**Hand-over after the visit: 220 mm FPV racing quadcopter**

The customer is a specialist maker that sells through model dealers. Club pilots want a ready-built racer flown through video goggles. Dealers want one they can mend from stock. Volume is 1,500 a year.

What they need:
- 220 mm class, measured motor to motor across the diagonal.
- Propellers on and battery off, it fits a case 320 mm square and 80 mm deep inside.
- At most 550 g ready to fly. Pilots bring their own lithium packs, up to 14.8 V, 1.8 Ah and 205 g, with XT60 plugs.
- Thrust of six times all-up weight in three-second bursts. Design each rotor's support for 9 N upward.
- At least 120 km/h, and a two-minute heat on the largest pack.
- Camera view adjustable by hand from level to 40° up. The nose takes a 20 N push from ahead without harm to the lens.
- A broken arm is replaced at the trackside without soldering.
- Marshals can tell craft apart by colour at dusk, from above and from below.
- Video within the licence-free 25 mW at 5.8 GHz; control at 2.4 GHz.
- Dry grass and dust, 0 to 35 °C. No rain.

Dealers' spares fix these interfaces: control boards with M3 holes on a 30.5 mm square, motors with M3 holes on a 16 x 19 mm cross, and micro cameras 19 mm wide with M2 side threads.

Dealers will sell it at about €349, so it should cost us no more than €150 to make.

Our shop does small precision parts and bench assembly. Two limits matter. The dust extraction can't take conducting dust, and two people with hand tools do all the final assembly.

## Design

**What a heat asks of the machine**

1. **Loads.** At the 550 g limit the craft weighs 5.4 N. Six times that is 32.4 N, or 8.1 N a rotor. The supports are sized for 9 N. A two-minute heat on 1.8 Ah can average no more than 1.8 x 60 / 2 = 54 A.

**Four rotors in a 320 mm case**

2. **A true square, 156 mm a side.** This gives a 220.6 mm diagonal. A stretched layout that fills the case would be 193 mm long with 127 mm propellers, but only √(220² - 193²) = 106 mm wide, so the discs would overlap. The square leaves 29 mm between discs and lets all four arms be the same piece.

3. **Propellers 127 mm across.** Ideal power for a given thrust falls with diameter, so 102 mm would need 25% more. At 152 mm only 4 mm would remain between tips. Pitch is 117 mm: at 25,000 rpm it advances 0.117 x 25,000 / 60 = 49 m/s, against the 33 m/s asked, which leaves room for slip.

**Arms that break one at a time**

4. **Separate arms between two plates.** A one-piece cross needs a 183 mm square of thick sheet, about 3.5 times the blanks of four arms, and one crash scraps it all. Each arm has an M3 screw at 31.8 mm from the centre and a 3 mm dowel at 16.4 mm. With the screw alone it would swing.

5. **Phenolic laminate.** Carbon laminate is stiffer, but its dust conducts and the sheet costs more. Phenolic has to earn its place by section: the arm is 6 mm thick and 10 to 12 mm wide. At the screw hole, 9 N x 78.5 mm over 8.9 x 6² / 6 gives 13 MPa. With a modulus of 7 GPa the arm itself bends about 1 mm, and the plates' give adds to that.

6. **Plates of 1.5 mm.** Lifted by 9 N, the arm's inner end presses on the lower plate with 28 N and its outer part on the centre plate's ear with 37 N. The lower plate sees 28 x 15.4 / (23.5 x 1.5² / 6) = 49 MPa across the dowel hole. The ear sees up to 37 x 5 / (6.9 x 1.5² / 6) = 71 MPa across its screw hole. Both sums stay below the 100 MPa I allow, but leave out the holes' stress peaks and fatigue.

**Thrust without gears**

7. **Direct-drive outrunners.** Torque grows with the square of the air-gap radius. A rotor inside the windings, at about 6 mm instead of 11 mm, would give under a third. A bought 22 x 6 mm stator gives 4.15 mN m per ampere, so 25 A gives 0.10 N m. That should turn the propeller at 22,300 rpm for 8.6 N. As a check, the ideal power is 145 W and the shaft gives 0.10 x 2,335 = 234 W, a believable 62%.

8. **The bearings take the thrust.** The shaft pulls up through a clip and shim on the lower of two shielded 4 x 9 x 4 bearings. Their static rating is some 200 N, against 9 N. The journal is ground never to be tight, so the bell slides in and out by hand and no press force passes through the balls.

9. **Propeller drive.** Thirty-six sharp crests on the bell bite 0.05 mm into the hub. An M3 screw at 0.3 N m clamps with 0.3 / (0.2 x 0.003) = 500 N. The clockwise rotors have left-hand threads, so drag tightens every screw.

**A hundred amperes through one plug**

10. **One four-channel speed controller.** Four single ones would sit on the arms, where the lights go, and cost more to wire. Four motors at 25 A draw 100 A. That is allowed for five seconds, then throttles are held to the XT60's lasting 60 A. The heat can't average above 54 A, so the limit bites only when a run above 60 A lasts longer than five seconds.

11. **The socket stands on edge at the rear.** It is soldered to the controller, whose edge takes the plug's push. A tie holds the housing to the centre plate. A 3 mm copper link brings plus down to the board.

12. **Pack below, antennas above.** A pack on the roof would lie on the antennas. Below, it takes the landings, so a 1 mm plate with rubber feet rides on the strap under it.

**Seeing and being seen**

13. **Camera between two cheeks.** One M2 screw a side is both pivot and clamp. In a 10 g turn the 5 g camera needs less than 2.5 N mm to hold. Two screws at 50 N, with friction 0.2 at 2 mm radius, give 40 N mm. A 3.5 mm bar ahead of the lens ties the cheeks and stops the camera at level and at 45°. At 20 N it bends to 20 x 19 / 4 / 4.2 = 23 MPa. A thin obstacle above the bar would still reach the lens, so a 2 mm pane of clear polycarbonate, leaning back 20°, covers it from the bar's top upward. Two tabs a side sit in slots in the cheeks. If a strip only 5 mm wide carries the 20 N, it bears 20 x 19 / 4 / (5 x 2² / 6) = 29 MPa, about half of what polycarbonate holds, and gives 0.4 mm. The lens stays 1 mm behind it at every tilt. Pushed at its top edge, the pane loads each upper slot with 15 N, and the slot's rim sees 15 x 5.6 / 8 / (1.5 x 1.75² / 6) = 14 MPa.

14. **Lights above and below each arm.** Eight boards of four colour lamps have a 5 V supply of their own, so their faults can't drop control.

15. **Antennas.** The control whip curves aft and tops out at 71 mm. Straight, it would reach 79 mm and leave under 1 mm to the case lid. The video dipole leans aft between the discs. Its gain would turn 25 mW from the transmitter into 25 x 1.64 = 41 mW radiated, so we buy a transmitter with adjustable output and set it to 15 mW on the bench.

**Leads**

16. Three 20 AWG phase wires lie along each arm under the upper light board and are spliced beside the motor. Keyed plugs serve lights, camera, transmitter and the link between the boards.

**How it is made**

- Plates, arms and cheeks: phenolic sheet, drilled and routed, reamed where dowels go. Inside corners take the cutter's radius or a small relief.
- Lens shield: clear polycarbonate sheet, routed.
- Standoffs, lens guard, motor bases, bell tops and washers: turned aluminium, milled where needed, anodised.
- Rotor rings: turned from mild steel tube. Shafts: turned stainless steel 420.
- Propellers: moulded polycarbonate, two hands at 3,000 a year each. The moulds need draft, and our press fills trailing edges down to 0.65 mm.
- Speed controller, flight and light boards: FR4, assembled in panels. Plus link: bent copper, tinned.
- Bought: stators, magnets, bearings, camera, transmitter, antennas, connectors, strap and fasteners.

**How it goes together**

1. Build the motors: bearings and stator in the base, then the balanced bell, shim and clip.
2. Fix the stack screws in the centre plate. Add the arms with their dowels, the lower plate and the standoffs.
3. Screw on the motors. Fit the speed controller, tie down the socket, solder the plus link and phase wires.
4. Lay the light boards and band them. Fit the flight board and its plugs.
5. Slide the camera mount in from the front, astride the leads.
6. Plug in the control antenna and close the top plate. Add strap and battery plate, and the propellers last.

To change an arm, take off the strap and battery plate, unscrew its motor, cut two bands, peel off the light boards, take out the four arm screws and lower the bottom plate. The arm drops out with its dowel and no wire is unsoldered. A spare comes with its dowel pressed in.

**Check against the brief**

- 220 mm class: met, 220.6 mm.
- Case: met, 283 mm square and 71 mm high.
- Mass: not yet shown. 271 g plus a 205 g pack makes 476 g. A tally of the pieces runs higher, 305 g, which makes 510 g, only 7% under the limit. To be weighed.
- Six times weight: 4 x 8.6 = 34.4 N is 7.4 times 476 g, or 6.9 times 510 g, for up to five seconds. Thrust to be tested.
- 9 N a rotor: met for strength in arm and bearings, not shown in the plates. A stress peak of 1.4 times at the ear's hole uses up the 100 MPa, so the ears must be thickened.
- 120 km/h and two minutes: to be tested. An estimated 30 A race average gives 3.6 minutes to empty.
- Camera: met, 0 to 45° by hand once the two pivot screws are slackened. Nose push: met by the sums in 13, on the bar and on the lens shield above it, at every tilt. The shield's glare in the picture has to be tested.
- Arm change without soldering: met.
- Lights from both sides and 2.4 GHz control: met. Telling colours apart at dusk: to be tested. Dealers' interfaces: met for all hole patterns, but missed for stock boards. A flight board strikes the plus link and the socket's upper cup unless it has our 5.6 mm notch, and a speed controller needs our hole for the link. The socket must stand farther aft and be wired to the controller, or dealers be asked to stock our boards. Dust, dry grass and 0 to 35 °C: to be tested. Video power: not shown. The limit is on radiated power, and with the output set to 15 mW the dipole's gain makes that 15 x 1.64 = 24.6 mW, at some cost in range. An output 2% above its setting breaks the limit, so it must be set by the radiated power, which is still to be tested.
- Cost: not costed. Phenolic sheet, one arm pattern and one speed controller serve it, but pieces and labour have to be summed against the €150 before release.
- Shop: routing phenolic makes no conducting dust. Whether two people with hand tools can build 1,500 a year has to be timed.

Weak spots still open:
- An arm with its motor and propeller, some 42 g, rings at about 75 Hz at most, below the hover speed of some 137 Hz. Rotors pass through it on spool-up, so the flight filters need testing.
- At 100 MPa an arm bears about 68 N up at the motor, but the centre plate's ear only 9 x 100 / 71 = 13 N. A hard vertical blow may crack the plate before the arm, so the ears must grow, to some 3.5 mm thick at this width, and the lower plate, which bears only 9 x 100 / 49 = 18 N, to some 3 mm. This needs testing.
- Only 0.57 mm of laminate stands between the dowel hole and the recess for the stack screw's head, so the dowel's press is kept to 0.018 mm at most.
- The arm screws also hold the standoffs, so changing one arm frees all four and the roof.
- The propeller's drafted bore leaves about 0.13 mm of play on its pilot, which adds vibration. A bore moulded undersize and reamed to the pilot would cure it.
- With the camera level, the guard bar may show at the bottom of the picture. The lens shield's edges and the cheeks beside it may show too, at any tilt. The picture has to be checked at each.
- A scratched lens shield comes out only with the camera mount, so the roof has to come off first.
- There is no fuse or switch. Pulling the plug stops everything, but with the rotors turning it puts a hand between the rear propellers. The flight board is therefore set to keep the motors dead until a switch on the pilot's radio frees them, and to stop them when it is thrown back or the signal is lost; both are to be tested.

**Motor stop, video power, glare**

The motor stop by radio, the radiated video power and the lens shield's glare are still to be tested. All three hold up the racer's release. So do the centre and lower plates' strength, the stock boards' fit and the cost.

design.py (build123d, millimetres) builds the pieces and their assembly, and ends with product, the parts list, where each made piece names the folder of its shop programs. Its other words: bodies: what moves as one, the first standing still; joins: how the copies of a body hold; joints: a tree, each at 0 in the pose drawn; holds_by: the pair that keeps a setting, or hand, or load; stops: copies that meet at the end of a range; cables: drawn only; order: each copy with the way it comes from, and how far; show: about six seconds of the product at work; along: threaded on before the wire is fixed; in_place: wound, tied or threaded where it sits; yearly: how many are made in a year; spec: the ratings, loads, sizes and flows of such a product; drives: what moves each axis; tools: tool points with their payload; balances: it walks, flies, swims or balances; tolerances: datums, sizes and fits that matter, by piece. Part 1 of 2:

FILE: design.py
"""220 mm FPV racing quadcopter. +x is aft, -y the craft's left side; it stands on its empty battery strap."""
import math

from build123d import *


MOTOR_SQUARE = 156
POST_SQUARE = 45
STACK_SQUARE = 30.5  # the standard 30.5 x 30.5 M3 board pattern
REACH, POST_R, STACK_R = (side / math.sqrt(2) for side in (MOTOR_SQUARE, POST_SQUARE, STACK_SQUARE))
PLATE_T = 1.5
PLATE_WAIST = 42
EAR_D, TOP_EAR_D, EAR_BLEND = 10, 6.4, 8
M3_HOLE, M2_HOLE = 3.2, 2.1
POST_HOLE = 3.1  # a close fit on the arm screw
DOWEL_R, DOWEL_D, DOWEL_L = 16.4, 3, 10  # the arm's root is pinned to both plates
DOWEL_TIGHT, DOWEL_FREE = 2.99, 3.05  # reamed: a light press on the m6 pin in the arm, a slip fit in the plates
HEAD_HOLE, HEAD_DEPTH = 6.2, 1.8  # the arm clears the stack screw's head, so no blow reaches the boards through it
VENT_SIDE = 14  # window under the speed controller
TONGUE_END, TONGUE_W = 33, 21  # carries the battery socket
STRAP_SLOT_L, STRAP_SLOT_W, STRAP_SLOT_Y = 19, 2.4, 13.5
ARM_T, ARM_W, ARM_ROOT_W, ARM_EDGE = 6, 10, 12, 0.5
ARM_POINT, ARM_NOSE = 11.8, 3.2  # the root's flanks run square to the craft and leave the strap its way
ARM_TAPER = (36, 48)
PAD_D, LOBE_D, LOBE_R, LOBE_BLEND = 21, 10.4, 8.2, 3
PAD_RELIEF = 8  # clears the shaft's clip
POST_D, POST_L, POST_THREAD = 5, 20, 8.5
SKID_T, SKID_AFT = 1, 4
FOOT_D, FOOT_H = 9, 3

# Heights above the floor
Z_SKID = 8.7
Z_LOWER = 13
Z_ARM = Z_LOWER + PLATE_T
Z_CENTRE = Z_ARM + ARM_T
Z_DECK = Z_CENTRE + PLATE_T
Z_TOP = Z_DECK + POST_L
Z_ROOF = Z_TOP + PLATE_T

# Motor 2206, heights above its mounting face
MOTOR_D = 28
MOUNT_CROSS = (19, 16)  # the standard 16 x 19 M3 motor pattern
BASE_H, BASE_FLOOR, BASE_WELL_D = 6.4, 3.2, 24.4
BASE_RINGS, BASE_RING_H, BASE_STEP = 4, 1.3, 0.25
LEG_W, LEG_H, LEG_BLEND = 6.6, 3.9, 4.6
TUBE_D, TUBE_SHOULDER_D, TUBE_LAND_D = 10.97, 12.4, 7.5  # h6: 0.03 to 0.06 of glue gap in the stator's H7 bore
BEARING_BORE, BEARING_D, BEARING_W, BEARING_RING_D = 4, 9, 4, 5.6  # 684ZZ, class P5, play C3
SEAT_D = BEARING_D - 0.015  # the low limit of an N6 seat
STATOR_D, STATOR_H, STATOR_BORE, STATOR_Z = 22, 6, 11, 7.3
TEETH, TOOTH_W, YOKE_D, SHOE_D, SLOT_GAP = 12, 2.3, 13.6, 20.6, 1.3
COIL_W, COIL_END, COIL_R = 3.7, 1.7, (7, 10)  # seven turns a tooth, joined in delta
TUBE_H = STATOR_Z + STATOR_H
RING_Z, RING_H, RING_EDGE = 6.8, 8, 0.15
RING_BORE = 25.4  # the wall carries the magnets' flux from pole to pole
POLES, MAGNET_ARC, MAGNET_H, AIR_GAP, GLUE_GAP = 14, 21, 6.4, 0.2, 0.03
BELL_Z = RING_Z + RING_H
SPIGOT_D, SPIGOT_H, BELL_WELL_D = RING_BORE + 0.04, 1.3, 23.6  # the ring is pressed on this spigot
CASTLE_H, POCKET_ARC = 1.5, MAGNET_ARC + 0.3  # the spigot ends in a pocket for each magnet
PUTTY_T, PUTTY_H, PUTTY_ARC = 0.9, 1.8, 20  # each rotor is balanced to 0.04 g mm by a dab on its light side
RIM_TOP, SPOKE_FOOT, SPOKE_HEAD, BELL_TOP = 16.5, 17.6, 20, 20.3
BELL_HUB_D, CEILING_D, CEILING_Z, EAVES_Z = 12.6, 16, 17.4, 16.7
SPOKES, SPOKE_W, WINDOW_D, WINDOW_CORNER = 6, 2.6, 14, 1.6
SERRATIONS, SERRATION_DEPTH, SERRATION_R, BITE = 36, 0.5, 8, 0.05  # the grooves meet in sharp crests, which sink into the hub
SHAFT_D, SHAFT_PRESS, COLLAR_D, COLLAR_FOOT_D = 5, 0.02, 6.5, 5.4
SHAFT_END, SHAFT_TOP, SHAFT_THREAD, SHAFT_DRILL = -2.2, 26.3, 7, 8.5  # hubs from 6.5 high are clamped
JOURNAL_D = BEARING_BORE - 0.005  # h5: never tight in the 684's P5 bore, so the bell slides in and out by hand
PILOT_D = 4.96  # a slip fit in the propeller
SHIM_T, CLIP_GROOVE_D, CLIP_D, CLIP_T = 0.5, 3.2, 7, 0.6  # DIN 6799 3.2; the shim is picked for 0.05 of end play
CLIP_GROOVE_W = CLIP_T + 0.05
LEAD_IN = 0.3

# Propeller 5 x 4.6 inch
PROP_PITCH, BLADES = 117, 3
HUB_D, HUB_H, HUB_BORE, HUB_DRAFT = 13, 8, 5.05, 0.15
HUB_CORE_D, HUB_CORE_DEPTH, HUB_CORE_R = 1.6, 4.5, 4.5
HUB_Z = BELL_TOP - BITE
STEEPEST = 41  # degrees, at the blade's root
CAMBER, ROOT_BLEND = 0.02, 0.3
NOSE_LAND, BLADE_POINTS = 0.15, 9
TAIL_LAND = 0.65  # the thinnest trailing edge that the mould fills
# radius, leading edge, trailing edge, height of the trailing edge, thickness; about 20 MPa from root to mid-span at 25,000 rpm
BLADE = [(4, 3.3, -3.5, 1, 3.6), (8, 3.6, -3.6, 0.8, 3.2), (14, 4.2, -4.7, -0.7, 2.3), (20, 4.8, -6, -2, 1.8),
         (26, 5.6, -6.4, -1.1, 1.55), (33, 6.2, -6.6, 0.4, 1.4), (42, 5.9, -6.5, 2.4, 1.3), (50, 4.6, -6.2, 3.9, 1.25),
         (56, 2.6, -5.7, 5, 1.25), (60.5, -0.4, -5.3, 5.8, 1.15), (63.3, -3.8, -5, 6.2, 0.9)]
WASHER_D, WASHER_RIM, WASHER_H, WASHER_SEAT_D = 12, 0.9, 1.5, 6.4
WASHER_LAND_D, WASHER_RELIEF = 8.6, 0.5  # the rim stands clear of the propeller's gate mark

# Camera and its cheeks (x, z)
CAMERA_W, CAMERA_BACK, CAMERA_FRONT = 19, 6.2, 3.05  # the 19 mm micro camera size
CAMERA_TILT, CAMERA_RANGE = 30, (0, 45)
LENS_D, LENS_FRONT_D, LENS_RING, LENS_TIP, GLASS_D = 11.4, 5.4, (4.5, 7), 9.6, 4.4
CAMERA_PLUG = (-3, 7.3, 5)  # across, above the lens axis, standing out of the back
LENS_LOCK, LENS_LOCK_Y, LENS_LOCK_BOSS_D, LENS_LOCK_D = (-3.8, 3.1), 5.5, 2.6, 1.4
PIVOT, PIVOT_BOSS_D, SPARE_HOLE = (-41.8, 33.6), 5.4, (-41.8, 29.2)
GUARD, GUARD_D, GUARD_THREAD, GUARD_DRILL = (-52.4, 29.4), 3.5, 5, 7
WAVE_D, WAVE_BORE, WAVE_H = 5, 2.2, 0.5  # DIN 137 M2, drawn flat
CHEEK_Y = CAMERA_W / 2 + PLATE_T / 2
CHEEK_WINDOW, CHEEK_WINDOW_D = (-30.7, 33), 11.4
GATE_FLOOR, GATE_ROOF, GATE_KNEE = 25.5, 34, -26.5  # passes under the leads while the tab is lifted out of its slot
PINCH = 0.05  # each shoulder stands so much beyond the standoffs' ends, and the plates clamp the cheek
CHEEK_EYE, CHEEK_EYE_D = (-51.7, 32.5), 1.2
SHIELD_LEAN, SHIELD_R, SHIELD_T, SHIELD_H = 20, 12, 2, 16  # square to the middle of the 0 to 40 degrees asked for, and 1 clear of the lens at every tilt
SHIELD_TAB_AT, SHIELD_TAB_L, SHIELD_TAB_OUT, SHIELD_SLOT_L, SHIELD_RIM = 4, 4, 1.4, 5.6, 2.8
TAB_X, TAB_L, TAB_SLOT_L, TAB_PLAY, DOGBONE_D = -21.7, 3, 4.1, 0.1, 1.1

# Board stack
BOARD_SIDE, BOARD_CORNER = 38, 3
NOTCH_W, NOTCH_X = 5.6, 10  # the flight board clears the plus link and its sleeve
NUT_FLATS, NUT_H = 5.5, 2.4  # ISO 4032 M3
SPACER_D, SHORT_SPACER, LONG_SPACER = 6, 1.5, 6
ESC_T, FLIGHT_T = 1.6, 1
Z_ESC = Z_DECK + NUT_H + SHORT_SPACER
Z_FLIGHT = Z_ESC + ESC_T + LONG_SPACER
PHASE_PITCH, PHASE_Y, PHASE_HOLE = 3.9, 17.1, 1.2
PHASE_X = [PHASE_PITCH * (k + 0.5) for k in (2, 1, 0)]
BEAD_D, BEAD_H = 2.5, 2.7
PLUS_X, PLUS_D, PLUS_BEND, PLUS_HOLE, PLUS_TAIL = 11, 3, 3, 3.4, 1  # copper link from the upper cup down through the speed controller
MINUS_HOLE = 1.5  # solder is fed through it into the lower cup
SOCKET_AT, LAMP_SOCKET_Y, SERVICE_X = 15.6, 7.8, 1.3  # JST SH, 1 mm pitch
SOCKET_H, SOCKET_MOUTH, SOCKET_BACK, PLUG_OUT, PLUG_GRIP = 2.9, 2.6, 1.65, 2, 0.04
VIDEO_SOCKET_Y, LINK_SOCKET_Y, CAMERA_SOCKET_Y = -7.8, -2.9, 6.9
XT60_X, XT60_L, XT60_W, XT60_H, XT60_PITCH, XT60_PIN = 19.5, 15.5, 8.1, 15.5, 7.2, 3.5  # XT60
XT60_CORNER, XT60_RELIEF, XT60_RELIEF_H = 1.4, 0.4, 7
CUP_L, CUP_D, CUP_BORE, SHRINK_T = 3.5, 4, 3.05, 0.3  # both solder cups are open upward
Z_MINUS, Z_PLUS = (Z_DECK + (XT60_H + side * XT60_PITCH) / 2 for side in (-1, 1))
XT60_TIE_X = 22.3
CAN_D, CAN_L, CAN_AT, CAN_ROOM, CAN_LEAD_D, CAN_PITCH, CAN_HOLE = 10, 12, (29.5, 9.6), 0.5, 0.6, 5, 0.8
WING_END, WING_Y = 33.5, (5.6, 13.4)  # the capacitor hangs under this wing of the speed controller, beside the socket
SMALL_TIE, WIDE_TIE = (2.5, 1, 4.7, 5, 3.6), (3.6, 1.2, 6.2, 6.4, 4.6)  # strap width and thickness; head width, length and height

# Video transmitter and antennas
VTX_X, VTX_L, VTX_W, VTX_H = -2, 26, 20, 3.5
COAX_X, COAX_D, DIPOLE_RISE, DIPOLE_TIE_X, DIPOLE_TIE_SPAN = 9, 1.8, 14, 13.5, 3.2
COAX_DIVE, COAX_PLUGGED, COAX_SLOT_X, COAX_SLOT_L, COAX_SLOT_W = 45, 1.2, 7, 6.6, 2.4
DIPOLE_Z, DIPOLE_L = 44.2, 42
WHIP_AT, WHIP_KNEE, WHIP_TIP = (9.3, 17), 49, (31.5, 70.5)
WHIP_D, WHIP_HOLE, GROMMET_D, GROMMET_LIP = 1.8, 3, 4.6, 0.6
FLARE_D, FLARE_H = 2.7, 0.4  # the tube's foot is flared under the grommet
WHIP_FOOT = Z_TOP - GROMMET_LIP - FLARE_H
FEED_D, FEED_SOCKET, FEED_SOCKET_H, FEED_PLUG_H, FEED_PLUG_L = 1.13, (8.4, 16.4), 1.25, 2.4, 3  # U.FL

# Arm lights
LAMP_R, LAMP_L, LAMP_W, LAMP_T, LAMP_PITCH, LAMPS = 68, 35, 8, 1, 5.6, 4
LAMP_LINK_X, LAMP_PAD_X, LAMP_PAD_PITCH = -2.8, -14, 1.2
LAMP_TAPE = 0.2
BAND_R, BAND_W, BAND_T = (53, 83), 7, 0.5
PHASE_D, SIGNAL_D, LINK_D = 1.8, 0.8, 0.6  # 20, 28 and 30 AWG silicone wire
LANE, SPLICE_R, SPLICE_D, SPLICE_L, SPLICE_RISE = 2.8, 92.5, 2.7, 4.4, 8  # the motor's own leads are spliced to the wires on the arm
LAMP_TWISTS = 2
Z_LAMP = Z_CENTRE + PHASE_D

# Battery strap
STRAP_W, STRAP_T = 16, 1.4
BUCKLE_W, BUCKLE_L, BUCKLE_H = 22, 9, 3.4
HOOK_L, HOOK_W, HOOK_BACK, HOOK_H, HOOK_PITCH = 34, 20, 0.5, 1.2, 2

# name, bearing of the arm, sense of rotation (+1 anticlockwise from above), where a blade points
ROTORS = [("front left", 225, 1, 6), ("rear left", 315, -1, -10), ("rear right", 45, 1, -5), ("front right", 135, -1, 5)]

ON_FLOOR = (Align.CENTER, Align.CENTER, Align.MIN)
HANGING = (Align.CENTER, Align.CENTER, Align.MAX)


def polar(radius, angle):
    return radius * math.cos(math.radians(angle)), radius * math.sin(math.radians(angle))


def outline(corners, plane=Plane.XY):
    """A polygon through (u, v) or (u, v, corner radius)."""
    with BuildSketch(plane) as sketch:
        with BuildLine():
            Polyline(*(c[:2] for c in corners), close=True)
        make_face()
        for u, v, radius in (c for c in corners if len(c) == 3):
            fillet(sketch.vertices().sort_by_distance((u, v, 0))[0], radius)
    return sketch.sketch


def kinks(sketch):
    """The corners of a sketch at which two edges meet at an angle."""
    ends = [(edge @ t, edge % t) for edge in sketch.edges() for t in (0, 1)]
    ways = lambda v: [way for at, way in ends if (at - Vector(v)).length < 1e-4]
    return [v for v in sketch.vertices() if len(ways(v)) == 2 and ways(v)[0].cross(ways(v)[1]).length > 0.01]


def square(side):
    return [polar(side / math.sqrt(2), bearing) for _, bearing, _, _ in ROTORS]


DOWELS = [polar(DOWEL_R, bearing) for _, bearing, _, _ in ROTORS]
MOUNT_HOLES = [polar(MOUNT_CROSS[k % 2] / 2, 45 + 90 * k) for k in range(4)]
TAB_SLOTS = [(TAB_X, -CHEEK_Y), (TAB_X, CHEEK_Y)]
TAB_SLOT = (TAB_SLOT_L, PLATE_T + TAB_PLAY)


# ---------------------------------------------------------------- frame

def plate_outline(ear, straight_front=False, tongue=False):
    """A square with an ear over each arm."""
    with BuildSketch() as sketch:
        Rectangle(PLATE_WAIST, PLATE_WAIST)
        for turn in (45, 135):
            SlotCenterToCenter(2 * POST_R, ear, rotation=turn)
        if straight_front:
            with Locations((-POST_SQUARE / 2, 0)):
                SlotCenterToCenter(POST_SQUARE, ear, rotation=90)
        if tongue:
            with Locations((TONGUE_END / 2, 0)):
                RectangleRounded(TONGUE_END, TONGUE_W, 3)
        for corner in kinks(sketch.sketch):
            near = sketch.vertices().sort_by_distance(corner)[0]
            fillet(near, 2 if tongue and corner.X > PLATE_WAIST / 2 - 0.1 else EAR_BLEND)
    return sketch.sketch


def arm_outline():
    root, shank = ARM_ROOT_W / 2, ARM_W / 2
    side = [(ARM_POINT + root, root, ARM_NOSE), (ARM_TAPER[0], root, 20), (ARM_TAPER[1], shank, 20), (REACH, shank)]
    beam = outline([(ARM_POINT, 0, ARM_NOSE), *side, *((x, -y, *r) for x, y, *r in reversed(side))])
    with BuildSketch() as plan:
        add(beam)
        with Locations((REACH, 0)):
            Circle(PAD_D / 2)
            with PolarLocations(LOBE_R, 4, 45):
                Circle(LOBE_D / 2)
        fillet(kinks(plan.sketch), LOBE_BLEND)
    return plan.sketch


def make_arm():
    plan = arm_outline()
    with BuildPart() as arm:
        extrude(plan, ARM_T)
        chamfer(arm.edges().filter_by(Plane.XY), ARM_EDGE)
        with BuildSketch():
            with Locations((REACH, 0)):
                Circle(PAD_RELIEF / 2)
                with PolarLocations(sum(MOUNT_CROSS) / 4, 4, 45):
                    SlotCenterToCenter((MOUNT_CROSS[0] - MOUNT_CROSS[1]) / 2, M3_HOLE)
        extrude(amount=ARM_T, mode=Mode.SUBTRACT)
        for r, d, depth in ((POST_R, POST_HOLE, ARM_T), (DOWEL_R, DOWEL_TIGHT, ARM_T), (STACK_R, HEAD_HOLE, HEAD_DEPTH)):
            with Locations((r, 0, ARM_T)):
                Hole(d / 2, depth)
    return arm.part


def tie_slot(tie):
    return SlotOverall(tie[0] + 1, tie[1] + 1)


def make_lower_plate():
    plan = plate_outline(EAR_D)
    with BuildPart() as plate:
        extrude(plan, PLATE_T)
        with Locations(*square(POST_SQUARE)):
            Hole(POST_HOLE / 2)
        with Locations(*DOWELS):
            Hole(DOWEL_FREE / 2)
    return plate.part


def make_centre_plate():
    blank = plate_outline(EAR_D, straight_front=True, tongue=True)
    with BuildPart() as plate:
        with BuildSketch() as plan:
            add(blank)
            with Locations(CAN_AT):
                Circle(CAN_D / 2 + CAN_ROOM, mode=Mode.SUBTRACT)
            fillet(kinks(plan.sketch), 0.5)
        extrude(amount=PLATE_T)
        with Locations(*square(POST_SQUARE), *square(STACK_SQUARE)):
            Hole(POST_HOLE / 2)
        with Locations(*DOWELS):
            Hole(DOWEL_FREE / 2)
        with BuildSketch():
            RectangleRounded(VENT_SIDE, VENT_SIDE, 3)
            with Locations(*TAB_SLOTS):
                SlotOverall(*TAB_SLOT)
            with Locations((XT60_TIE_X, 0)), GridLocations(0, XT60_W + WIDE_TIE[1], 1, 2):
                tie_slot(WIDE_TIE)
        extrude(amount=PLATE_T, mode=Mode.SUBTRACT)
    return plate.part


def make_top_plate():
    plan = plate_outline(TOP_EAR_D, straight_front=True)
    with BuildPart() as plate:
        extrude(plan, PLATE_T)
        with Locations(*square(POST_SQUARE)):
            Hole(M3_HOLE / 2)
        with Locations(WHIP_AT):
            Hole(WHIP_HOLE / 2)
        with BuildSketch():
            with Locations((-SKID_AFT, 0)), GridLocations(0, 2 * STRAP_SLOT_Y, 1, 2):
                SlotOverall(STRAP_SLOT_L, STRAP_SLOT_W)
            with Locations(*TAB_SLOTS):
                SlotOverall(*TAB_SLOT)
            with Locations((COAX_SLOT_X, 0)):
                SlotOverall(COAX_SLOT_L, COAX_SLOT_W)
            with Locations((DIPOLE_TIE_X, 0)), GridLocations(0, DIPOLE_TIE_SPAN + SMALL_TIE[1], 1, 2):
                tie_slot(SMALL_TIE)
        extrude(amount=PLATE_T, mode=Mode.SUBTRACT)
    return plate.part


def make_battery_plate():
    plan = plate_outline(EAR_D)
    with BuildPart() as plate:
        extrude(plan, SKID_T)
        with BuildSketch():
            with Locations((-SKID_AFT, 0)), GridLocations(0, 2 * STRAP_SLOT_Y, 1, 2):
                SlotOverall(STRAP_SLOT_L, STRAP_SLOT_W)
        extrude(amount=SKID_T, mode=Mode.SUBTRACT)
    return plate.part


def by_shield(ahead, up):
    """(x, z) of a point so far ahead of the camera's pivot and up along the leaning lens shield."""
    (ahead_x, ahead_z), (up_x, up_z) = polar(ahead, 180 - SHIELD_LEAN), polar(up, 90 - SHIELD_LEAN)
    return PIVOT[0] + ahead_x + up_x, PIVOT[1] + ahead_z + up_z


def make_camera_cheek():
    """Lies flat: its x and y are the craft's x and z."""
    fore, aft = TAB_X - TAB_L / 2, TAB_X + TAB_L / 2
    step, sole, shoulder = -(POST_SQUARE + TOP_EAR_D) / 2 - 2 * TAB_PLAY, Z_DECK - PINCH, Z_TOP + PINCH
    inner, outer, end = SHIELD_R - SHIELD_RIM, SHIELD_R + SHIELD_RIM, SHIELD_H / 2 + 0.6  # the horn that carries the lens shield
    gate = outline([(CHEEK_WINDOW[0], CHEEK_WINDOW[1] - CHEEK_WINDOW_D / 2), (GATE_KNEE, GATE_FLOOR, 3), (aft + 1, GATE_FLOOR),
                    (aft + 1, GATE_ROOF), (CHEEK_WINDOW[0], GATE_ROOF)])
    body = outline([
        (aft, Z_CENTRE), (aft, Z_ROOF), (fore, Z_ROOF), (fore, shoulder), (step, shoulder), (step, Z_ROOF),
        (-31.3, Z_ROOF, 0.6), (-32.7, 41.7, 0.7), (-33.9, 43, 0.6), (-36.3, 43, 1.5),  # notch for a camera strap
        (-41.4, 34.8), (-51.2, 34.8, 2), (*by_shield(inner, end), 1.5), (*by_shield(outer, end), 2), (*by_shield(outer, -end), 3), (-54.2, 25, 4),
        (-50.2, 21, 1), (-48.4, 22.6, 1), (-51.3, 25.5, 0.7), (-49.3, 27.4, 0.7), (-46, 24, 3),  # hook for the same strap
        (-34, 24, 8), (-29, sole, 4), (fore, sole), (fore, Z_CENTRE)])
    bite = DOGBONE_D / 2 / math.sqrt(2) - 0.02
    with BuildPart() as cheek:
        with BuildSketch() as side:
            add(body)
            with Locations(PIVOT):
                Circle(PIVOT_BOSS_D / 2)
            fillet([v for v in kinks(side.sketch) if math.dist((v.X, v.Y), PIVOT) < PIVOT_BOSS_D], 1)
            with Locations(CHEEK_WINDOW):
                Circle(CHEEK_WINDOW_D / 2, mode=Mode.SUBTRACT)
            add(gate, mode=Mode.SUBTRACT)
            fillet([v for v in kinks(side.sketch) if GATE_FLOOR - 1 < v.Y < GATE_ROOF + 1], 1)
            with Locations((fore - bite, shoulder + bite), (step + bite, shoulder + bite), (fore - bite, sole - bite)):
                Circle(DOGBONE_D / 2, mode=Mode.SUBTRACT)
            with Locations(by_shield(SHIELD_R, SHIELD_TAB_AT), by_shield(SHIELD_R, -SHIELD_TAB_AT)):
                SlotOverall(SHIELD_SLOT_L, SHIELD_T + TAB_PLAY, rotation=90 - SHIELD_LEAN, mode=Mode.SUBTRACT)
        extrude(amount=PLATE_T)
        with Locations(PIVOT, GUARD, SPARE_HOLE):
            Hole(M2_HOLE / 2)
        with Locations(CHEEK_EYE):
            Hole(CHEEK_EYE_D / 2)
    return cheek.part


def make_standoff():
    with BuildPart() as post:
        Cylinder(POST_D / 2, POST_L, align=ON_FLOOR)
        chamfer(post.edges().filter_by(GeomType.CIRCLE), 0.2)
        Hole(2.5 / 2)
        Cylinder(3 / 2, POST_THREAD, align=ON_FLOOR, mode=Mode.SUBTRACT)  # M3
        with Locations((0, 0, POST_L)):
            Hole(3 / 2, POST_THREAD)
    return post.part


def make_lens_guard():
    with BuildPart() as bar:
        Cylinder(GUARD_D / 2, CAMERA_W, align=ON_FLOOR)
        chamfer(bar.edges().filter_by(GeomType.CIRCLE), 0.2)
        for end in (Plane.XY.offset(CAMERA_W), Plane.YX):
            with Locations(end):
                Cylinder(1.6 / 2, GUARD_DRILL, align=HANGING, mode=Mode.SUBTRACT)
                Cylinder(2 / 2, GUARD_THREAD, align=HANGING, mode=Mode.SUBTRACT)  # M2
    return bar.part


def make_lens_shield():
    """About the camera's pivot, square to x; its tabs reach into the cheeks."""
    bite = DOGBONE_D / 2 / math.sqrt(2) - 0.02
    with BuildPart() as shield:
        with BuildSketch(Plane.YZ.offset(-SHIELD_R - SHIELD_T / 2)):
            Rectangle(CAMERA_W, SHIELD_H)
            with GridLocations(0, 2 * SHIELD_TAB_AT, 1, 2):
                Rectangle(CAMERA_W + 2 * SHIELD_TAB_OUT, SHIELD_TAB_L)
                with GridLocations(CAMERA_W + 2 * bite, SHIELD_TAB_L + 2 * bite, 2, 2):
                    Circle(DOGBONE_D / 2, mode=Mode.SUBTRACT)
        extrude(amount=SHIELD_T)
    return shield.part


# ---------------------------------------------------------------- motor

def base_window():
    """The opening between two legs of the motor base, about +x."""
    corner, far = LEG_W / math.sqrt(2), MOTOR_D / 2
    return outline([(corner, 0, LEG_BLEND), (corner + far, -far), (corner + far, far)])


def base_flank():
    """(radius, height) up the base's ringed outside."""
    foot = MOTOR_D / 2 - BASE_RINGS * BASE_STEP
    return [(foot, 0), *((foot + (k + up) * BASE_STEP, (k + 1) * BASE_RING_H + up * BASE_STEP) for k in range(BASE_RINGS) for up in (0, 1))]


def make_motor_base():
    seat, land = SEAT_D / 2, TUBE_LAND_D / 2
    section = outline([
        (seat + LEAD_IN, 0), *base_flank(), (MOTOR_D / 2, BASE_H),
        (BASE_WELL_D / 2, BASE_H), (BASE_WELL_D / 2, BASE_FLOOR), (TUBE_SHOULDER_D / 2, BASE_FLOOR),
        (TUBE_SHOULDER_D / 2, STATOR_Z), (TUBE_D / 2, STATOR_Z), (TUBE_D / 2, TUBE_H - LEAD_IN), (TUBE_D / 2 - LEAD_IN, TUBE_H),
        (seat + LEAD_IN, TUBE_H), (seat, TUBE_H - LEAD_IN), (seat, TUBE_H - BEARING_W), (land, TUBE_H - BEARING_W),
        (land, BEARING_W), (seat, BEARING_W), (seat, LEAD_IN)], Plane.XZ)
    window = base_window()
    with BuildPart() as base:
        revolve(section, Axis.Z)
        with BuildSketch():
            with PolarLocations(0, 4):
                add(window)
        extrude(amount=LEG_H, mode=Mode.SUBTRACT)
        with Locations(*MOUNT_HOLES):
            Cylinder(3 / 2, BASE_FLOOR, align=ON_FLOOR, mode=Mode.SUBTRACT)  # M3
    return base.part


def make_stator_core():
    with BuildPart() as core:
        with BuildSketch(Plane.XY.offset(STATOR_Z)):
            Circle(STATOR_D / 2)
            Circle(SHOE_D / 2, mode=Mode.SUBTRACT)
            with PolarLocations(STATOR_D / 2, TEETH, 180 / TEETH):
                Rectangle(3, SLOT_GAP, mode=Mode.SUBTRACT)
            with PolarLocations(STATOR_BORE / 2, TEETH):
                Rectangle((SHOE_D - STATOR_BORE) / 2 + 0.2, TOOTH_W, align=(Align.MIN, Align.CENTER))
            Circle(YOKE_D / 2)
            Circle(STATOR_BORE / 2, mode=Mode.SUBTRACT)
        extrude(amount=STATOR_H)
    return core.part


def make_stator_winding():
    with BuildPart() as coil:
        with BuildSketch(Plane.YZ.offset(COIL_R[0])):
            with Locations((0, STATOR_Z + STATOR_H / 2)):
                SlotOverall(STATOR_H + 2 * COIL_END, COIL_W, rotation=90)
                Rectangle(TOOTH_W, STATOR_H, mode=Mode.SUBTRACT)
        extrude(amount=COIL_R[1] - COIL_R[0])
    with BuildPart() as winding:
        with PolarLocations(0, TEETH):
            add(coil.part)
        with BuildSketch(Plane.XY.offset(STATOR_Z - COIL_END - 0.5)):  # the links from coil to coil
            Circle(COIL_R[0] + 1.8)
            Circle(COIL_R[0] + 0.4, mode=Mode.SUBTRACT)
        extrude(amount=0.9)
    return winding.part


def bell_window():
    """The opening between two spokes of the bell, about +x."""
    half, far = math.pi / SPOKES, MOTOR_D / 2 + 2
    apex = SPOKE_W / 2 / math.sin(half)
    wedge = outline([(apex, 0), (far, -(far - apex) * math.tan(half)), (far, (far - apex) * math.tan(half))])
    with BuildSketch() as window:
        add(wedge)
        Circle(WINDOW_D / 2, mode=Mode.SUBTRACT)
        fillet([v for v in kinks(window.sketch) if v.X < WINDOW_D], WINDOW_CORNER)
    return window.sketch


def make_bell_top():
    bore, rim, spigot, foot = SHAFT_D / 2, MOTOR_D / 2, SPIGOT_D / 2, BELL_Z - SPIGOT_H - CASTLE_H
    section = outline([
        (bore + LEAD_IN, CEILING_Z), (CEILING_D / 2, CEILING_Z), (BELL_WELL_D / 2, EAVES_Z, 0.2), (BELL_WELL_D / 2, foot),
        (spigot - LEAD_IN, foot), (spigot, foot + LEAD_IN), (spigot, BELL_Z), (rim, BELL_Z), (rim, RIM_TOP), (rim - 0.4, SPOKE_FOOT),
        (BELL_HUB_D / 2 + LEAD_IN, SPOKE_HEAD), (BELL_HUB_D / 2, BELL_TOP), (bore, BELL_TOP), (bore, CEILING_Z + LEAD_IN)], Plane.XZ)
    window = bell_window()
    vee = outline([(0, BELL_TOP - SERRATION_DEPTH), (1, BELL_TOP + 1 - SERRATION_DEPTH), (-1, BELL_TOP + 1 - SERRATION_DEPTH)], Plane.YZ)
    pocket = outline([(0, 0), polar(MOTOR_D, 0), polar(MOTOR_D, POCKET_ARC)])
    with BuildPart() as groove:
        extrude(vee, SERRATION_R, both=True)
    with BuildPart() as bell:
        revolve(section, Axis.Z)
        with BuildSketch(Plane.XY.offset(RIM_TOP)):
            with PolarLocations(0, SPOKES):
                add(window)
        extrude(amount=BELL_TOP - RIM_TOP, mode=Mode.SUBTRACT)
        with BuildSketch(Plane.XY.offset(foot)):
            with PolarLocations(0, POLES, (MAGNET_ARC - POCKET_ARC) / 2):
                add(pocket)
        extrude(amount=CASTLE_H, mode=Mode.SUBTRACT)
        with PolarLocations(0, SERRATIONS // 2, 180 / SERRATIONS, 180):
            add(groove.part, mode=Mode.SUBTRACT)
    return bell.part


def make_balancing_putty():
    wall, foot = BELL_WELL_D / 2, BELL_Z - PUTTY_H / 4
    section = outline([(wall, foot), (wall, foot + PUTTY_H), (wall - PUTTY_T, foot + PUTTY_H, 0.6), (wall - PUTTY_T, foot, 0.6)], Plane.XZ)
    with BuildPart() as dab:
        revolve(section, Axis.Z, PUTTY_ARC)
    return dab.part


def make_rotor_ring():
    with BuildPart() as ring:
        with BuildSketch(Plane.XY.offset(RING_Z)):
            Circle(MOTOR_D / 2)
            Circle(RING_BORE / 2, mode=Mode.SUBTRACT)
        extrude(amount=RING_H)
        chamfer(ring.edges().filter_by(GeomType.CIRCLE), RING_EDGE)
    return ring.part


def make_magnet():
    inner, outer, top = STATOR_D / 2 + AIR_GAP, RING_BORE / 2 - GLUE_GAP, BELL_Z - SPIGOT_H
    section = outline([(inner, top - MAGNET_H), (outer, top - MAGNET_H), (outer, top), (inner, top)], Plane.XZ)
    with BuildPart() as magnet:
        revolve(section, Axis.Z, MAGNET_ARC)
    return magnet.part


def make_motor_shaft():
    journal, seat, pilot = JOURNAL_D / 2, (SHAFT_D + SHAFT_PRESS) / 2, PILOT_D / 2
    groove = (-SHIM_T - CLIP_GROOVE_W, -SHIM_T)
    section = outline([
        (0, SHAFT_END), (journal - LEAD_IN, SHAFT_END), (journal, SHAFT_END + LEAD_IN), (journal, groove[0]),
        (CLIP_GROOVE_D / 2, groove[0]), (CLIP_GROOVE_D / 2, groove[1]), (journal, groove[1]), (journal, TUBE_H),
        (COLLAR_FOOT_D / 2, TUBE_H), (COLLAR_D / 2, TUBE_H + (COLLAR_D - COLLAR_FOOT_D) / 2), (COLLAR_D / 2, CEILING_Z),
        (seat, CEILING_Z), (seat, BELL_TOP - LEAD_IN), (pilot, BELL_TOP), (pilot, SHAFT_TOP - LEAD_IN), (pilot - LEAD_IN, SHAFT_TOP),
        (0, SHAFT_TOP)], Plane.XZ)
    with BuildPart() as shaft:
        revolve(section, Axis.Z)
        with Locations((0, 0, SHAFT_TOP)):
            Hole(2.5 / 2, SHAFT_DRILL)
            Hole(3 / 2, SHAFT_THREAD)  # M3
    return shaft.part


def make_left_hand_motor_shaft():
    return make_motor_shaft()


def sleeve(outside, bore, length, edge=0):
    with BuildPart() as part:
        Cylinder(outside / 2, length, align=ON_FLOOR)
        if edge:
            chamfer(part.edges().filter_by(GeomType.CIRCLE), edge)
        Hole(bore / 2)
    return part.part


def make_bearing_inner_ring():
    return sleeve(BEARING_RING_D, BEARING_BORE, BEARING_W)


def make_bearing_outer_ring():
    return sleeve(BEARING_D, BEARING_RING_D + 0.3, BEARING_W, LEAD_IN)


def make_dowel_pin():
    with BuildPart() as pin:
        Cylinder(DOWEL_D / 2, DOWEL_L, align=ON_FLOOR)
        chamfer(pin.edges().filter_by(GeomType.CIRCLE), LEAD_IN)
    return pin.part


def make_shim():
    return sleeve(BEARING_RING_D, BEARING_BORE + 0.05, SHIM_T)


def make_clip():
    with BuildPart() as clip:
        with BuildSketch():
            Circle(CLIP_D / 2)
            Circle(CLIP_GROOVE_D / 2, mode=Mode.SUBTRACT)
            Rectangle(CLIP_D, 0.84 * CLIP_GROOVE_D, align=(Align.MIN, Align.CENTER), mode=Mode.SUBTRACT)
        extrude(amount=CLIP_T)
    return clip.part


# ---------------------------------------------------------------- propeller

def blade_line(row, hand, side):
    """From the trailing to the leading edge of a blade's back (side 1), face (-1) or middle (0): an aerofoil, thickest at a third of its chord."""
    radius, lead, trail, low, thick = row
    angle = min(math.atan(PROP_PITCH / (2 * math.pi * radius)), math.radians(STEEPEST))
    width, points = lead - trail, []
    for k in reversed(range(BLADE_POINTS)):
        aft = (k / (BLADE_POINTS - 1)) ** 2
        middle = low + (1 - aft) * width * math.tan(angle) + 4 * CAMBER * width * aft * (1 - aft)
        land = NOSE_LAND + (max(TAIL_LAND, thick / 4) - NOSE_LAND) * aft
        depth = (land + (thick - land) * 2.6 * math.sqrt(aft) * (1 - aft)) / math.cos(angle)
        points.append(Vector(hand * (lead - aft * width), middle + side * depth / 2))
    return Edge.make_spline(points, parameters=list(range(BLADE_POINTS)))


def blade_section(row, hand):
    back, face = blade_line(row, hand, 1), blade_line(row, hand, -1)
    with BuildSketch(Plane.YZ.offset(row[0])) as section:
        with BuildLine():
            add([back, face])
            for end in (0, 1):
                Line(back @ end, face @ end)
        make_face()
    return section.sketch


def propeller(hand):
    """hand 1 turns anticlockwise from above, -1 clockwise."""
    sections = [blade_section(row, hand) for row in BLADE]
    on_hub = lambda edge: all(abs(math.hypot((edge @ t).X, (edge @ t).Y) - HUB_D / 2) < HUB_DRAFT for t in (0, 0.5, 1))
    with BuildPart() as blade:
        loft(sections)
    with BuildPart() as prop:
        Cone((HUB_D + HUB_DRAFT) / 2, (HUB_D - HUB_DRAFT) / 2, HUB_H, rotation=(0, 0, 180), align=ON_FLOOR)
        with PolarLocations(0, BLADES):
            add(blade.part)
        fillet(prop.edges().filter_by(GeomType.BSPLINE).filter_by(on_hub), ROOT_BLEND)
        Cone((HUB_BORE + HUB_DRAFT) / 2, HUB_BORE / 2, HUB_H, align=ON_FLOOR, mode=Mode.SUBTRACT)
        with PolarLocations(HUB_CORE_R, 2 * BLADES, 30):
            Cone(HUB_CORE_D / 2, HUB_CORE_D / 2 - 0.1, HUB_CORE_DEPTH, align=ON_FLOOR, mode=Mode.SUBTRACT)
    return prop.part


def make_propeller_ccw():
    return propeller(1)


def make_propeller_cw():
    return propeller(-1)


def make_propeller_washer():
    section = outline([(M3_HOLE / 2, 0), (WASHER_LAND_D / 2, 0), (WASHER_LAND_D / 2, WASHER_RELIEF), (WASHER_D / 2, WASHER_RELIEF),
                       (WASHER_D / 2, WASHER_RIM), (WASHER_SEAT_D / 2, WASHER_H), (M3_HOLE / 2, WASHER_H)], Plane.XZ)
    with BuildPart() as washer:
        revolve(section, Axis.Z)
    return washer.part


# ---------------------------------------------------------------- boards

def stack_board(plan, thickness, holes=()):
    with BuildPart() as board:
        extrude(plan, thickness)
        with Locations(*square(STACK_SQUARE)):
            Hole(M3_HOLE / 2)
        for at, d in holes:
            with Locations(at):
                Hole(d / 2)
    return board.part


PHASE_PADS = [(sx * x, sy * PHASE_Y) for x in PHASE_X for sx in (-1, 1) for sy in (-1, 1)]
CAN_LEADS = [(CAN_AT[0] + side * CAN_PITCH / 2, CAN_AT[1]) for side in (-1, 1)]
MINUS_X = XT60_X - CUP_L / 2 - 0.2


def make_speed_controller():
    """Its aft edge is the shoulder that takes the battery plug's push; the two soldered contacts take its pull."""
    half = BOARD_SIDE / 2
    plan = outline([(-half, -half, BOARD_CORNER), (XT60_X, -half, BOARD_CORNER), (XT60_X, WING_Y[0], 1), (WING_END, WING_Y[0], 1),
                    (WING_END, WING_Y[1], 1), (XT60_X, WING_Y[1], 1), (XT60_X, half, BOARD_CORNER), (-half, half, BOARD_CORNER)])
    return stack_board(plan, ESC_T, [*((at, PHASE_HOLE) for at in PHASE_PADS), *((at, CAN_HOLE) for at in CAN_LEADS),
                                     ((PLUS_X, 0), PLUS_HOLE), ((MINUS_X, 0), MINUS_HOLE)])


def make_flight_board():
    with BuildSketch() as plan:
        RectangleRounded(BOARD_SIDE, BOARD_SIDE, BOARD_CORNER)
        with Locations((NOTCH_X + BOARD_SIDE / 2, 0)):
            RectangleRounded(BOARD_SIDE, NOTCH_W, 2, mode=Mode.SUBTRACT)
    return stack_board(plan.sketch, FLIGHT_T)


def make_solder_bead():
    """On a phase pad and in its hole, round the wire's bared end."""
    stub = PHASE_HOLE / 2 - 0.05
    section = outline([(0, -ESC_T), (stub, -ESC_T), (stub, 0), (BEAD_D / 2, 0), (BEAD_D / 2 - 0.1, BEAD_H, 1.1), (0, BEAD_H)], Plane.XZ)
    with BuildPart() as bead:
        revolve(section, Axis.Z)
    return bead.part


def make_phase_splice():
    with BuildPart() as splice:
        Cylinder(SPLICE_D / 2, SPLICE_L)
        fillet(splice.edges().filter_by(GeomType.CIRCLE), 0.35)
        Hole(PHASE_D / 2)
    return splice.part


def make_light_board():
    with BuildPart() as board:
        with BuildSketch():
            RectangleRounded(LAMP_L, LAMP_W, 1)
        extrude(amount=LAMP_T)
    return board.part


def signal_socket(ways, contacts=False):
    """JST SH side-entry socket on its board, mouth toward -y."""
    with BuildPart() as socket:
        with Locations((0, -SOCKET_MOUTH, 0)):
            Box(ways + 2, SOCKET_MOUTH + SOCKET_BACK, SOCKET_H, align=(Align.CENTER, Align.MIN, Align.MIN))
        with Locations((0, -SOCKET_MOUTH, SOCKET_H / 2)):
            Box(ways + 0.6, 3, 1.9, align=(Align.CENTER, Align.MIN, Align.CENTER), mode=Mode.SUBTRACT)
        if contacts:
            with Locations((0, -SOCKET_MOUTH + 0.8, SOCKET_H / 2)), GridLocations(1, 0, ways, 1):
                Box(0.2, 2.4, 0.6, align=(Align.CENTER, Align.MIN, Align.CENTER))
    return socket.part


def signal_plug(ways):
    with BuildPart() as plug:
        with Locations((0, -SOCKET_MOUTH, SOCKET_H / 2)):
            Box(ways + 0.6 + PLUG_GRIP, 3, 1.9, align=(Align.CENTER, Align.MIN, Align.CENTER))
            Box(ways + 1, PLUG_OUT, 2.6, align=(Align.CENTER, Align.MAX, Align.CENTER))
    return plug.part


def make_four_way_socket():
    return signal_socket(4)


def make_four_way_plug():
    return signal_plug(4)


def make_link_socket():
    return signal_socket(8)


def make_link_plug():
    return signal_plug(8)


def make_service_socket():
    return signal_socket(10, contacts=True)


def xt60_section(inset):
    half, tall, key, corner = XT60_W / 2 - inset, XT60_H / 2 - inset, 2.4 - inset / 2, XT60_CORNER - inset
    return outline([(half, tall, corner), (-half, tall, corner), (-half, key - tall), (key - half, -tall), (half - key, -tall), (half, key - tall)], Plane.YZ)


def make_battery_socket():
    """XT60 housing on edge, mouth toward +x, the keyed minus side down."""
    outside, mouth = xt60_section(0), xt60_section(0.7)
    relief = outline([(XT60_L, XT60_RELIEF_H / 2 + 1), (XT60_L - XT60_RELIEF, XT60_RELIEF_H / 2), (XT60_L - XT60_RELIEF, -XT60_RELIEF_H / 2),
                      (XT60_L, -XT60_RELIEF_H / 2 - 1)], Plane.XZ)
    with BuildPart() as housing:
        extrude(outside, XT60_L, dir=(1, 0, 0))
        extrude(Pos(XT60_L, 0, 0) * mouth, 7.5, dir=(-1, 0, 0), mode=Mode.SUBTRACT)
        extrude(relief, XT60_W, both=True, mode=Mode.SUBTRACT)
        with BuildSketch(Plane.YZ):
            with GridLocations(0, XT60_PITCH, 1, 2):
                Circle(XT60_PIN / 2)
        extrude(amount=XT60_L, mode=Mode.SUBTRACT)
    return housing.part


def make_battery_contact():
    """The lips of the lower one's cup lie against the speed controller's underside."""
    cup, bore, pin = CUP_D / 2, CUP_BORE / 2, XT60_PIN / 2
    section = outline([(-CUP_L, bore), (-CUP_L, cup), (0, cup), (0, pin), (XT60_L - 1, pin, 1), (XT60_L - 1, 0), (0, 0), (0, bore)])
    with BuildPart() as contact:
        revolve(section, Axis.X)
        with Locations((0, 0, Z_ESC - Z_MINUS)):
            Box(CUP_L, CUP_D, CUP_D, align=(Align.MAX, Align.CENTER, Align.MIN), mode=Mode.SUBTRACT)
    return contact.part


PLUS_ARM, PLUS_LEG = XT60_X - 0.1 - PLUS_X, Z_PLUS - Z_ESC + PLUS_TAIL


def make_plus_link():
    """About the corner of its centre line."""
    with BuildPart() as link:
        with BuildLine() as path:
            FilletPolyline((PLUS_ARM, 0, 0), (0, 0, 0), (0, 0, -PLUS_LEG), radius=PLUS_BEND)
        with BuildSketch(Plane.YZ.offset(PLUS_ARM)):
            Circle(PLUS_D / 2)
        sweep(path=path.line)
    return link.part


def make_cup_sleeve():
    return sleeve(CUP_D + 2 * SHRINK_T, CUP_D + GLUE_GAP, CUP_L + 1.5)


def make_capacitor():
    """Seated against the board at z = 0, its leads through it."""
    with BuildPart() as can:
        Cylinder(CAN_D / 2, CAN_L, align=HANGING)
        fillet(can.edges().filter_by(GeomType.CIRCLE), 0.5)
        with GridLocations(CAN_PITCH, 0, 2, 1):
            Cylinder(CAN_LEAD_D / 2, ESC_T + 0.5, align=ON_FLOOR)
    return can.part


# ---------------------------------------------------------------- camera, video, antennas

def make_camera():
    """About its pivot, looking along -x."""
    half = CAMERA_W / 2
    side = outline([(CAMERA_BACK, -half, 1), (CAMERA_BACK, half, 1), (-0.3, half, 0.6), (-CAMERA_FRONT, 4, 1), (-CAMERA_FRONT, -half)], Plane.XZ)
    barrel = outline([(0, 0), (0, 5), (-LENS_RING[0], 5), (-LENS_RING[0], LENS_D / 2), (-LENS_RING[1], LENS_D / 2),
                      (-LENS_TIP, LENS_FRONT_D / 2), (-LENS_TIP, GLASS_D / 2), (1 - LENS_TIP, GLASS_D / 2), (1 - LENS_TIP, 0)])
    with BuildPart() as camera:
        extrude(side, half, both=True)
        revolve(barrel, Axis.X)
        with BuildSketch(Plane.YZ.offset(-LENS_RING[0])):  # grip flutes of the focus ring
            with PolarLocations(LENS_D / 2, 20, 9):
                Circle(0.35)
        extrude(amount=LENS_RING[0] - LENS_RING[1] - 0.5, mode=Mode.SUBTRACT)
        with BuildSketch(Plane.XZ):
            with Locations(LENS_LOCK):
                Circle(LENS_LOCK_BOSS_D / 2)
        extrude(amount=LENS_LOCK_Y)
        with Locations(Plane.XZ.offset(half), Plane.ZX.offset(half)):
            Hole(2 / 2, 4.5)  # M2
    return camera.part


def make_lens_lock_screw():
    """The head of the screw that locks the focus."""
    with BuildPart() as head:
        Cylinder(LENS_LOCK_D / 2, 0.7, align=ON_FLOOR)
        fillet(head.edges().sort_by(Axis.Z)[-1], 0.3)
        with Locations((0, 0, 0.7)):
            Box(LENS_LOCK_D, 0.25, 0.3, align=HANGING, mode=Mode.SUBTRACT)
    return head.part


def make_camera_lens():
    with BuildPart() as glass:
        with BuildSketch():
            with BuildLine():
                Polyline((0.6 - LENS_TIP, GLASS_D / 2), (1 - LENS_TIP, GLASS_D / 2), (1 - LENS_TIP, 0), (-LENS_TIP, 0))
                TangentArc((-LENS_TIP, 0), (0.6 - LENS_TIP, GLASS_D / 2), tangent=(0, 1))
            make_face()
        revolve(axis=Axis.X)
    return glass.part


def make_camera_plug():
    across, up, out = CAMERA_PLUG
    with BuildPart() as plug:
        with Locations((CAMERA_BACK, across, up - 0.4)):
            Box(out - 1.2, 7, 3.2, align=(Align.MIN, Align.CENTER, Align.CENTER))
            Box(out, 5.6, 2.4, align=(Align.MIN, Align.CENTER, Align.CENTER))
    return plug.part


COAX_WAY = Vector(1, 0, 0).rotate(Axis.Y, -COAX_DIVE)
COAX_FOOT = Plane(Vector(COAX_X, 0, DIPOLE_Z) - COAX_WAY * (DIPOLE_Z - Z_TOP + COAX_PLUGGED) / COAX_WAY.Z, z_dir=COAX_WAY)


def make_video_transmitter():
    """In its black sleeve, hanging from z = 0."""
    with BuildPart() as unit:
        Box(VTX_L, VTX_W, VTX_H - 1, align=HANGING)
        with Locations((-2, 0, 0)):
            Box(VTX_L - 6, VTX_W - 3, VTX_H, align=HANGING)
        fillet(unit.edges().filter_by(Axis.Z), 1)
        with BuildSketch(Plane(COAX_FOOT.origin - Vector(VTX_X, 0, Z_TOP), z_dir=COAX_WAY)):
            Circle(COAX_D / 2)
        extrude(amount=VTX_H, mode=Mode.SUBTRACT)
    return unit.part


DIPOLE = Location((COAX_X, 0, DIPOLE_Z), (0, -DIPOLE_RISE, 0))


def make_video_antenna():
    """The coaxial cable and its bared quarter wave."""
    along = lambda s: (DIPOLE * Pos(s, 0, 0)).position
    with BuildPart() as coax:
        with BuildLine() as path:
            FilletPolyline(COAX_FOOT.origin, along(0), along(DIPOLE_L - 9), radius=3 * COAX_D)
        with BuildSketch(COAX_FOOT):
            Circle(COAX_D / 2)
        sweep(path=path.line)
        with BuildSketch(Plane(along(DIPOLE_L - 9), z_dir=along(1) - along(0))):
            Circle(0.4)
        extrude(amount=9)
    return coax.part

def make_video_antenna_sleeve():
    bore = COAX_D / 2
    section = outline([(11, bore), (11, 1.6), (16.5, 1.6), (17.8, 2.6, 1), (29.6, 2.6, 1), (30.6, 1.7), (DIPOLE_L - 9, 1.7), (DIPOLE_L - 9, bore)])
    with BuildPart() as shrink:
        revolve(section, Axis.X)
    return shrink.part


def make_control_antenna():
    """A springy tube round the coaxial cable. The screen ends 6 above the roof, and the last 30 are the quarter wave."""
    with BuildPart() as whip:
        with BuildLine() as path:
            FilletPolyline((0, 0, 0), (0, 0, WHIP_KNEE - WHIP_FOOT), (WHIP_TIP[0] - WHIP_AT[0], 0, WHIP_TIP[1] - WHIP_FOOT), radius=10)
        with BuildSketch():
            Circle(WHIP_D / 2)
        sweep(path=path.line)
        Cylinder(FLARE_D / 2, FLARE_H, align=ON_FLOOR)
    return whip.part


def make_antenna_grommet():
    bore, neck, lip = WHIP_D / 2 + GLUE_GAP, WHIP_HOLE / 2, GROMMET_D / 2
    section = outline([(bore, -GROMMET_LIP), (lip, -GROMMET_LIP, 0.4), (lip, 0), (neck, 0), (neck, PLATE_T), (lip, PLATE_T),
                       (lip, PLATE_T + GROMMET_LIP, 0.4), (bore, PLATE_T + GROMMET_LIP)], Plane.XZ)
    with BuildPart() as grommet:
        revolve(section, Axis.Z)
    return grommet.part


def make_antenna_socket():
    with BuildPart() as socket:
        Box(2.6, 2.6, 0.35, align=ON_FLOOR)
        Cylinder(1, FEED_SOCKET_H, align=ON_FLOOR)
    return socket.part


def make_antenna_plug():
    """On its socket, the cable leaving toward -y."""
    with BuildPart() as plug:
        with Locations((0, 0, FEED_PLUG_H)):
            Cylinder(1.3, FEED_PLUG_H - 0.35, align=HANGING)
            Box(1.6, FEED_PLUG_L, FEED_D + 0.2, align=(Align.CENTER, Align.MAX, Align.MAX))
        Cylinder(1 - PLUG_GRIP / 2, FEED_SOCKET_H, align=ON_FLOOR, mode=Mode.SUBTRACT)
    return plug.part


# ---------------------------------------------------------------- straps, ties, pads

def band(inside, thickness, width):
    """A closed band round the outline inside, which lies across x."""
    with BuildPart() as loop:
        extrude(offset(inside, thickness, mode=Mode.PRIVATE) - inside, width / 2, both=True)
    return loop.part


def cable_tie(size, corners):
    """Drawn round those corners (y, z), with its head under z = 0."""
    width, thickness, *head = size
    loop = band(outline(corners, Plane.YZ), thickness, width)
    with BuildPart() as tie:
        with Locations((0, (corners[0][0] + corners[1][0]) / 2, -thickness / 2)):
            Box(*head, align=HANGING)
        fillet(tie.edges().filter_by(Axis.Z), 1)
        add(loop)
    return tie.part


def make_socket_tie():
    half, top = XT60_W / 2, PLATE_T + XT60_H
    return cable_tie(WIDE_TIE, [(-half, 0), (half, 0), (half, top, XT60_CORNER), (-half, top, XT60_CORNER)])


def make_antenna_tie():
    half, rise = DIPOLE_TIE_SPAN / 2, math.radians(DIPOLE_RISE)
    top = DIPOLE_Z - Z_TOP + (DIPOLE_TIE_X + SMALL_TIE[0] / 2 - COAX_X) * math.tan(rise) + COAX_D / 2 / math.cos(rise)
    return cable_tie(SMALL_TIE, [(-half, 0), (half, 0), (half, top, 0.6), (-half, top, 0.6)])


def make_arm_band():
    """Tape round the arm, its two light boards and the leads; z = 0 is the arm's underside."""
    board = ARM_T + PHASE_D
    side = [(LAMP_W / 2, -LAMP_TAPE - LAMP_T), (ARM_W / 2, 0), (ARM_W / 2, ARM_T), (LAMP_W / 2, board), (LAMP_W / 2, board + LAMP_T),
            (LAMP_W / 2 - 1, board + LAMP_T), (LAMP_W / 2 - 1.8, board + LAMP_T + 1.7, 1)]
    return band(outline(side + [(-y, *rest) for y, *rest in reversed(side)], Plane.YZ), BAND_T, BAND_W)


BUCKLE_Y = 3


def make_battery_strap():
    """Round the lower plate, through the battery plate's slots and the buckle, and its tail folded back on itself."""
    half, bend = STRAP_T / 2, 1.2
    flank, over, under, above = PLATE_WAIST / 2 + bend, Z_ARM + half, Z_SKID - half, Z_SKID + SKID_T + half + 0.2
    side = [(flank, over, bend), (flank, above, bend), (STRAP_SLOT_Y, above, bend), (STRAP_SLOT_Y, under, bend)]
    middle = outline(side + [(-y, *rest) for y, *rest in reversed(side)], Plane.YZ)
    loop = band(offset(middle, -half), STRAP_T, STRAP_W)
    fold, outer, tuck = under - STRAP_T - BUCKLE_H - 0.1, -flank - STRAP_T + 0.05, Z_CENTRE - STRAP_T
    with BuildPart() as strap:
        with BuildSketch(Plane.YZ):
            with BuildLine():
                FilletPolyline((BUCKLE_Y, under - 0.2), (BUCKLE_Y, fold), (flank - 1, fold), (flank - 1, half), (outer, half),
                               (outer, tuck), (-STRAP_SLOT_Y, tuck), radius=[bend, 1.1, 1.1, 2.5, 3.5])
                offset(amount=half)
            make_face()
        extrude(amount=STRAP_W / 2, both=True)
        add(loop)
    return strap.part


def make_strap_buckle():
    with BuildPart() as buckle:
        with BuildSketch():
            RectangleRounded(BUCKLE_W, BUCKLE_L, 2)
            Rectangle(STRAP_W + 0.6, STRAP_SLOT_W, mode=Mode.SUBTRACT)
        extrude(amount=-BUCKLE_H)
    return buckle.part


def make_insulating_tape():
    with BuildPart() as tape:
        Box(LAMP_L, LAMP_W, LAMP_TAPE, align=HANGING)
    return tape.part


def make_hook_pad():
    with BuildPart() as pad:
        Box(HOOK_L, HOOK_W, HOOK_BACK, align=HANGING)
        with Locations((0, 0, -HOOK_BACK)), GridLocations(HOOK_PITCH, HOOK_W / 4, HOOK_L // HOOK_PITCH, 4):
            Box(0.7, HOOK_W / 4 - 1, HOOK_H, align=HANGING)
    return pad.part


def make_foot():
    with BuildPart() as foot:
        Cylinder(FOOT_D / 2, FOOT_H, align=HANGING)
        fillet(foot.edges().sort_by(Axis.Z)[0], 0.4)
    return foot.part


# ---------------------------------------------------------------- screws, nuts, spacers

def screw(d, length, head_d, head_h, rim, key):
    """A domed or, where the rim is the head's height, a plain head, with a hexagon socket or a cross recess."""
    with BuildPart() as part:
        with BuildSketch(Plane.XZ):
            with BuildLine():
                flat = head_d / 2 - 0.25 if rim == head_h else head_d / 4
                edge = (head_d / 2, min(rim, head_h - 0.25))
                Polyline((flat, head_h), (0, head_h), (0, -length), (d / 2 - 0.3, -length), (d / 2, 0.3 - length), (d / 2, 0), (head_d / 2, 0), edge)
                SagittaArc((flat, head_h), edge, 0.1 * math.dist((flat, head_h), edge))
            make_face()
        revolve(axis=Axis.Z)
        with BuildSketch(Plane.XY.offset(head_h)):
            if key:
                RegularPolygon(key / 2, 6, major_radius=False)
            else:
                for turn in (0, 90):
                    Rectangle(d, 0.5, rotation=turn)
        extrude(amount=-0.6 * head_h, mode=Mode.SUBTRACT)
    return part.part


def button_screw(length):
    return screw(3, length, 5.7, 1.65, 0.3, 2)


def make_motor_screw():
    return button_screw(10)


def make_arm_screw():
    return button_screw(16)


def make_stack_screw():
    return button_screw(20)


def make_top_screw():
    return button_screw(8)


def make_propeller_screw():
    return screw(3, 8, 5.5, 3, 3, 2.5)


def make_left_hand_propeller_screw():
    return make_propeller_screw()


def make_camera_screw():
    return screw(2, 6, 4, 1.6, 0.7, 0)


def make_wave_washer():
    return sleeve(WAVE_D, WAVE_BORE, WAVE_H)


def make_lock_nut():
    with BuildPart() as nut:
        with BuildSketch():
            RegularPolygon(NUT_FLATS / 2, 6, major_radius=False)
        extrude(amount=NUT_H)
        Cylinder(5.2 / 2, 4, align=ON_FLOOR)
        fillet(nut.edges().sort_by(Axis.Z)[-1], 0.7)
        Hole(3 / 2)
    return nut.part


def make_brass_nut():
    with BuildPart() as nut:
        with BuildSketch():
            RegularPolygon(NUT_FLATS / 2, 6, major_radius=False)
        extrude(amount=NUT_H)
        Hole(3 / 2)
    return nut.part


def make_short_spacer():
    return sleeve(SPACER_D, M3_HOLE, SHORT_SPACER, 0.2)


def make_long_spacer():
    return sleeve(SPACER_D, M3_HOLE, LONG_SPACER, 0.2)


# ---------------------------------------------------------------- places

FLIP = Rot(180, 0, 0)
ARMS = [Rot(0, 0, bearing) for _, bearing, _, _ in ROTORS]
MOTORS = [arm * Pos(REACH, 0, Z_CENTRE) for arm in ARMS]
BELLS = [Pos(motor.position) * Rot(0, 0, rotor[3]) for motor, rotor in zip(MOTORS, ROTORS)]
CAMERA = Location((PIVOT[0], 0, PIVOT[1]), (0, CAMERA_TILT, 0))
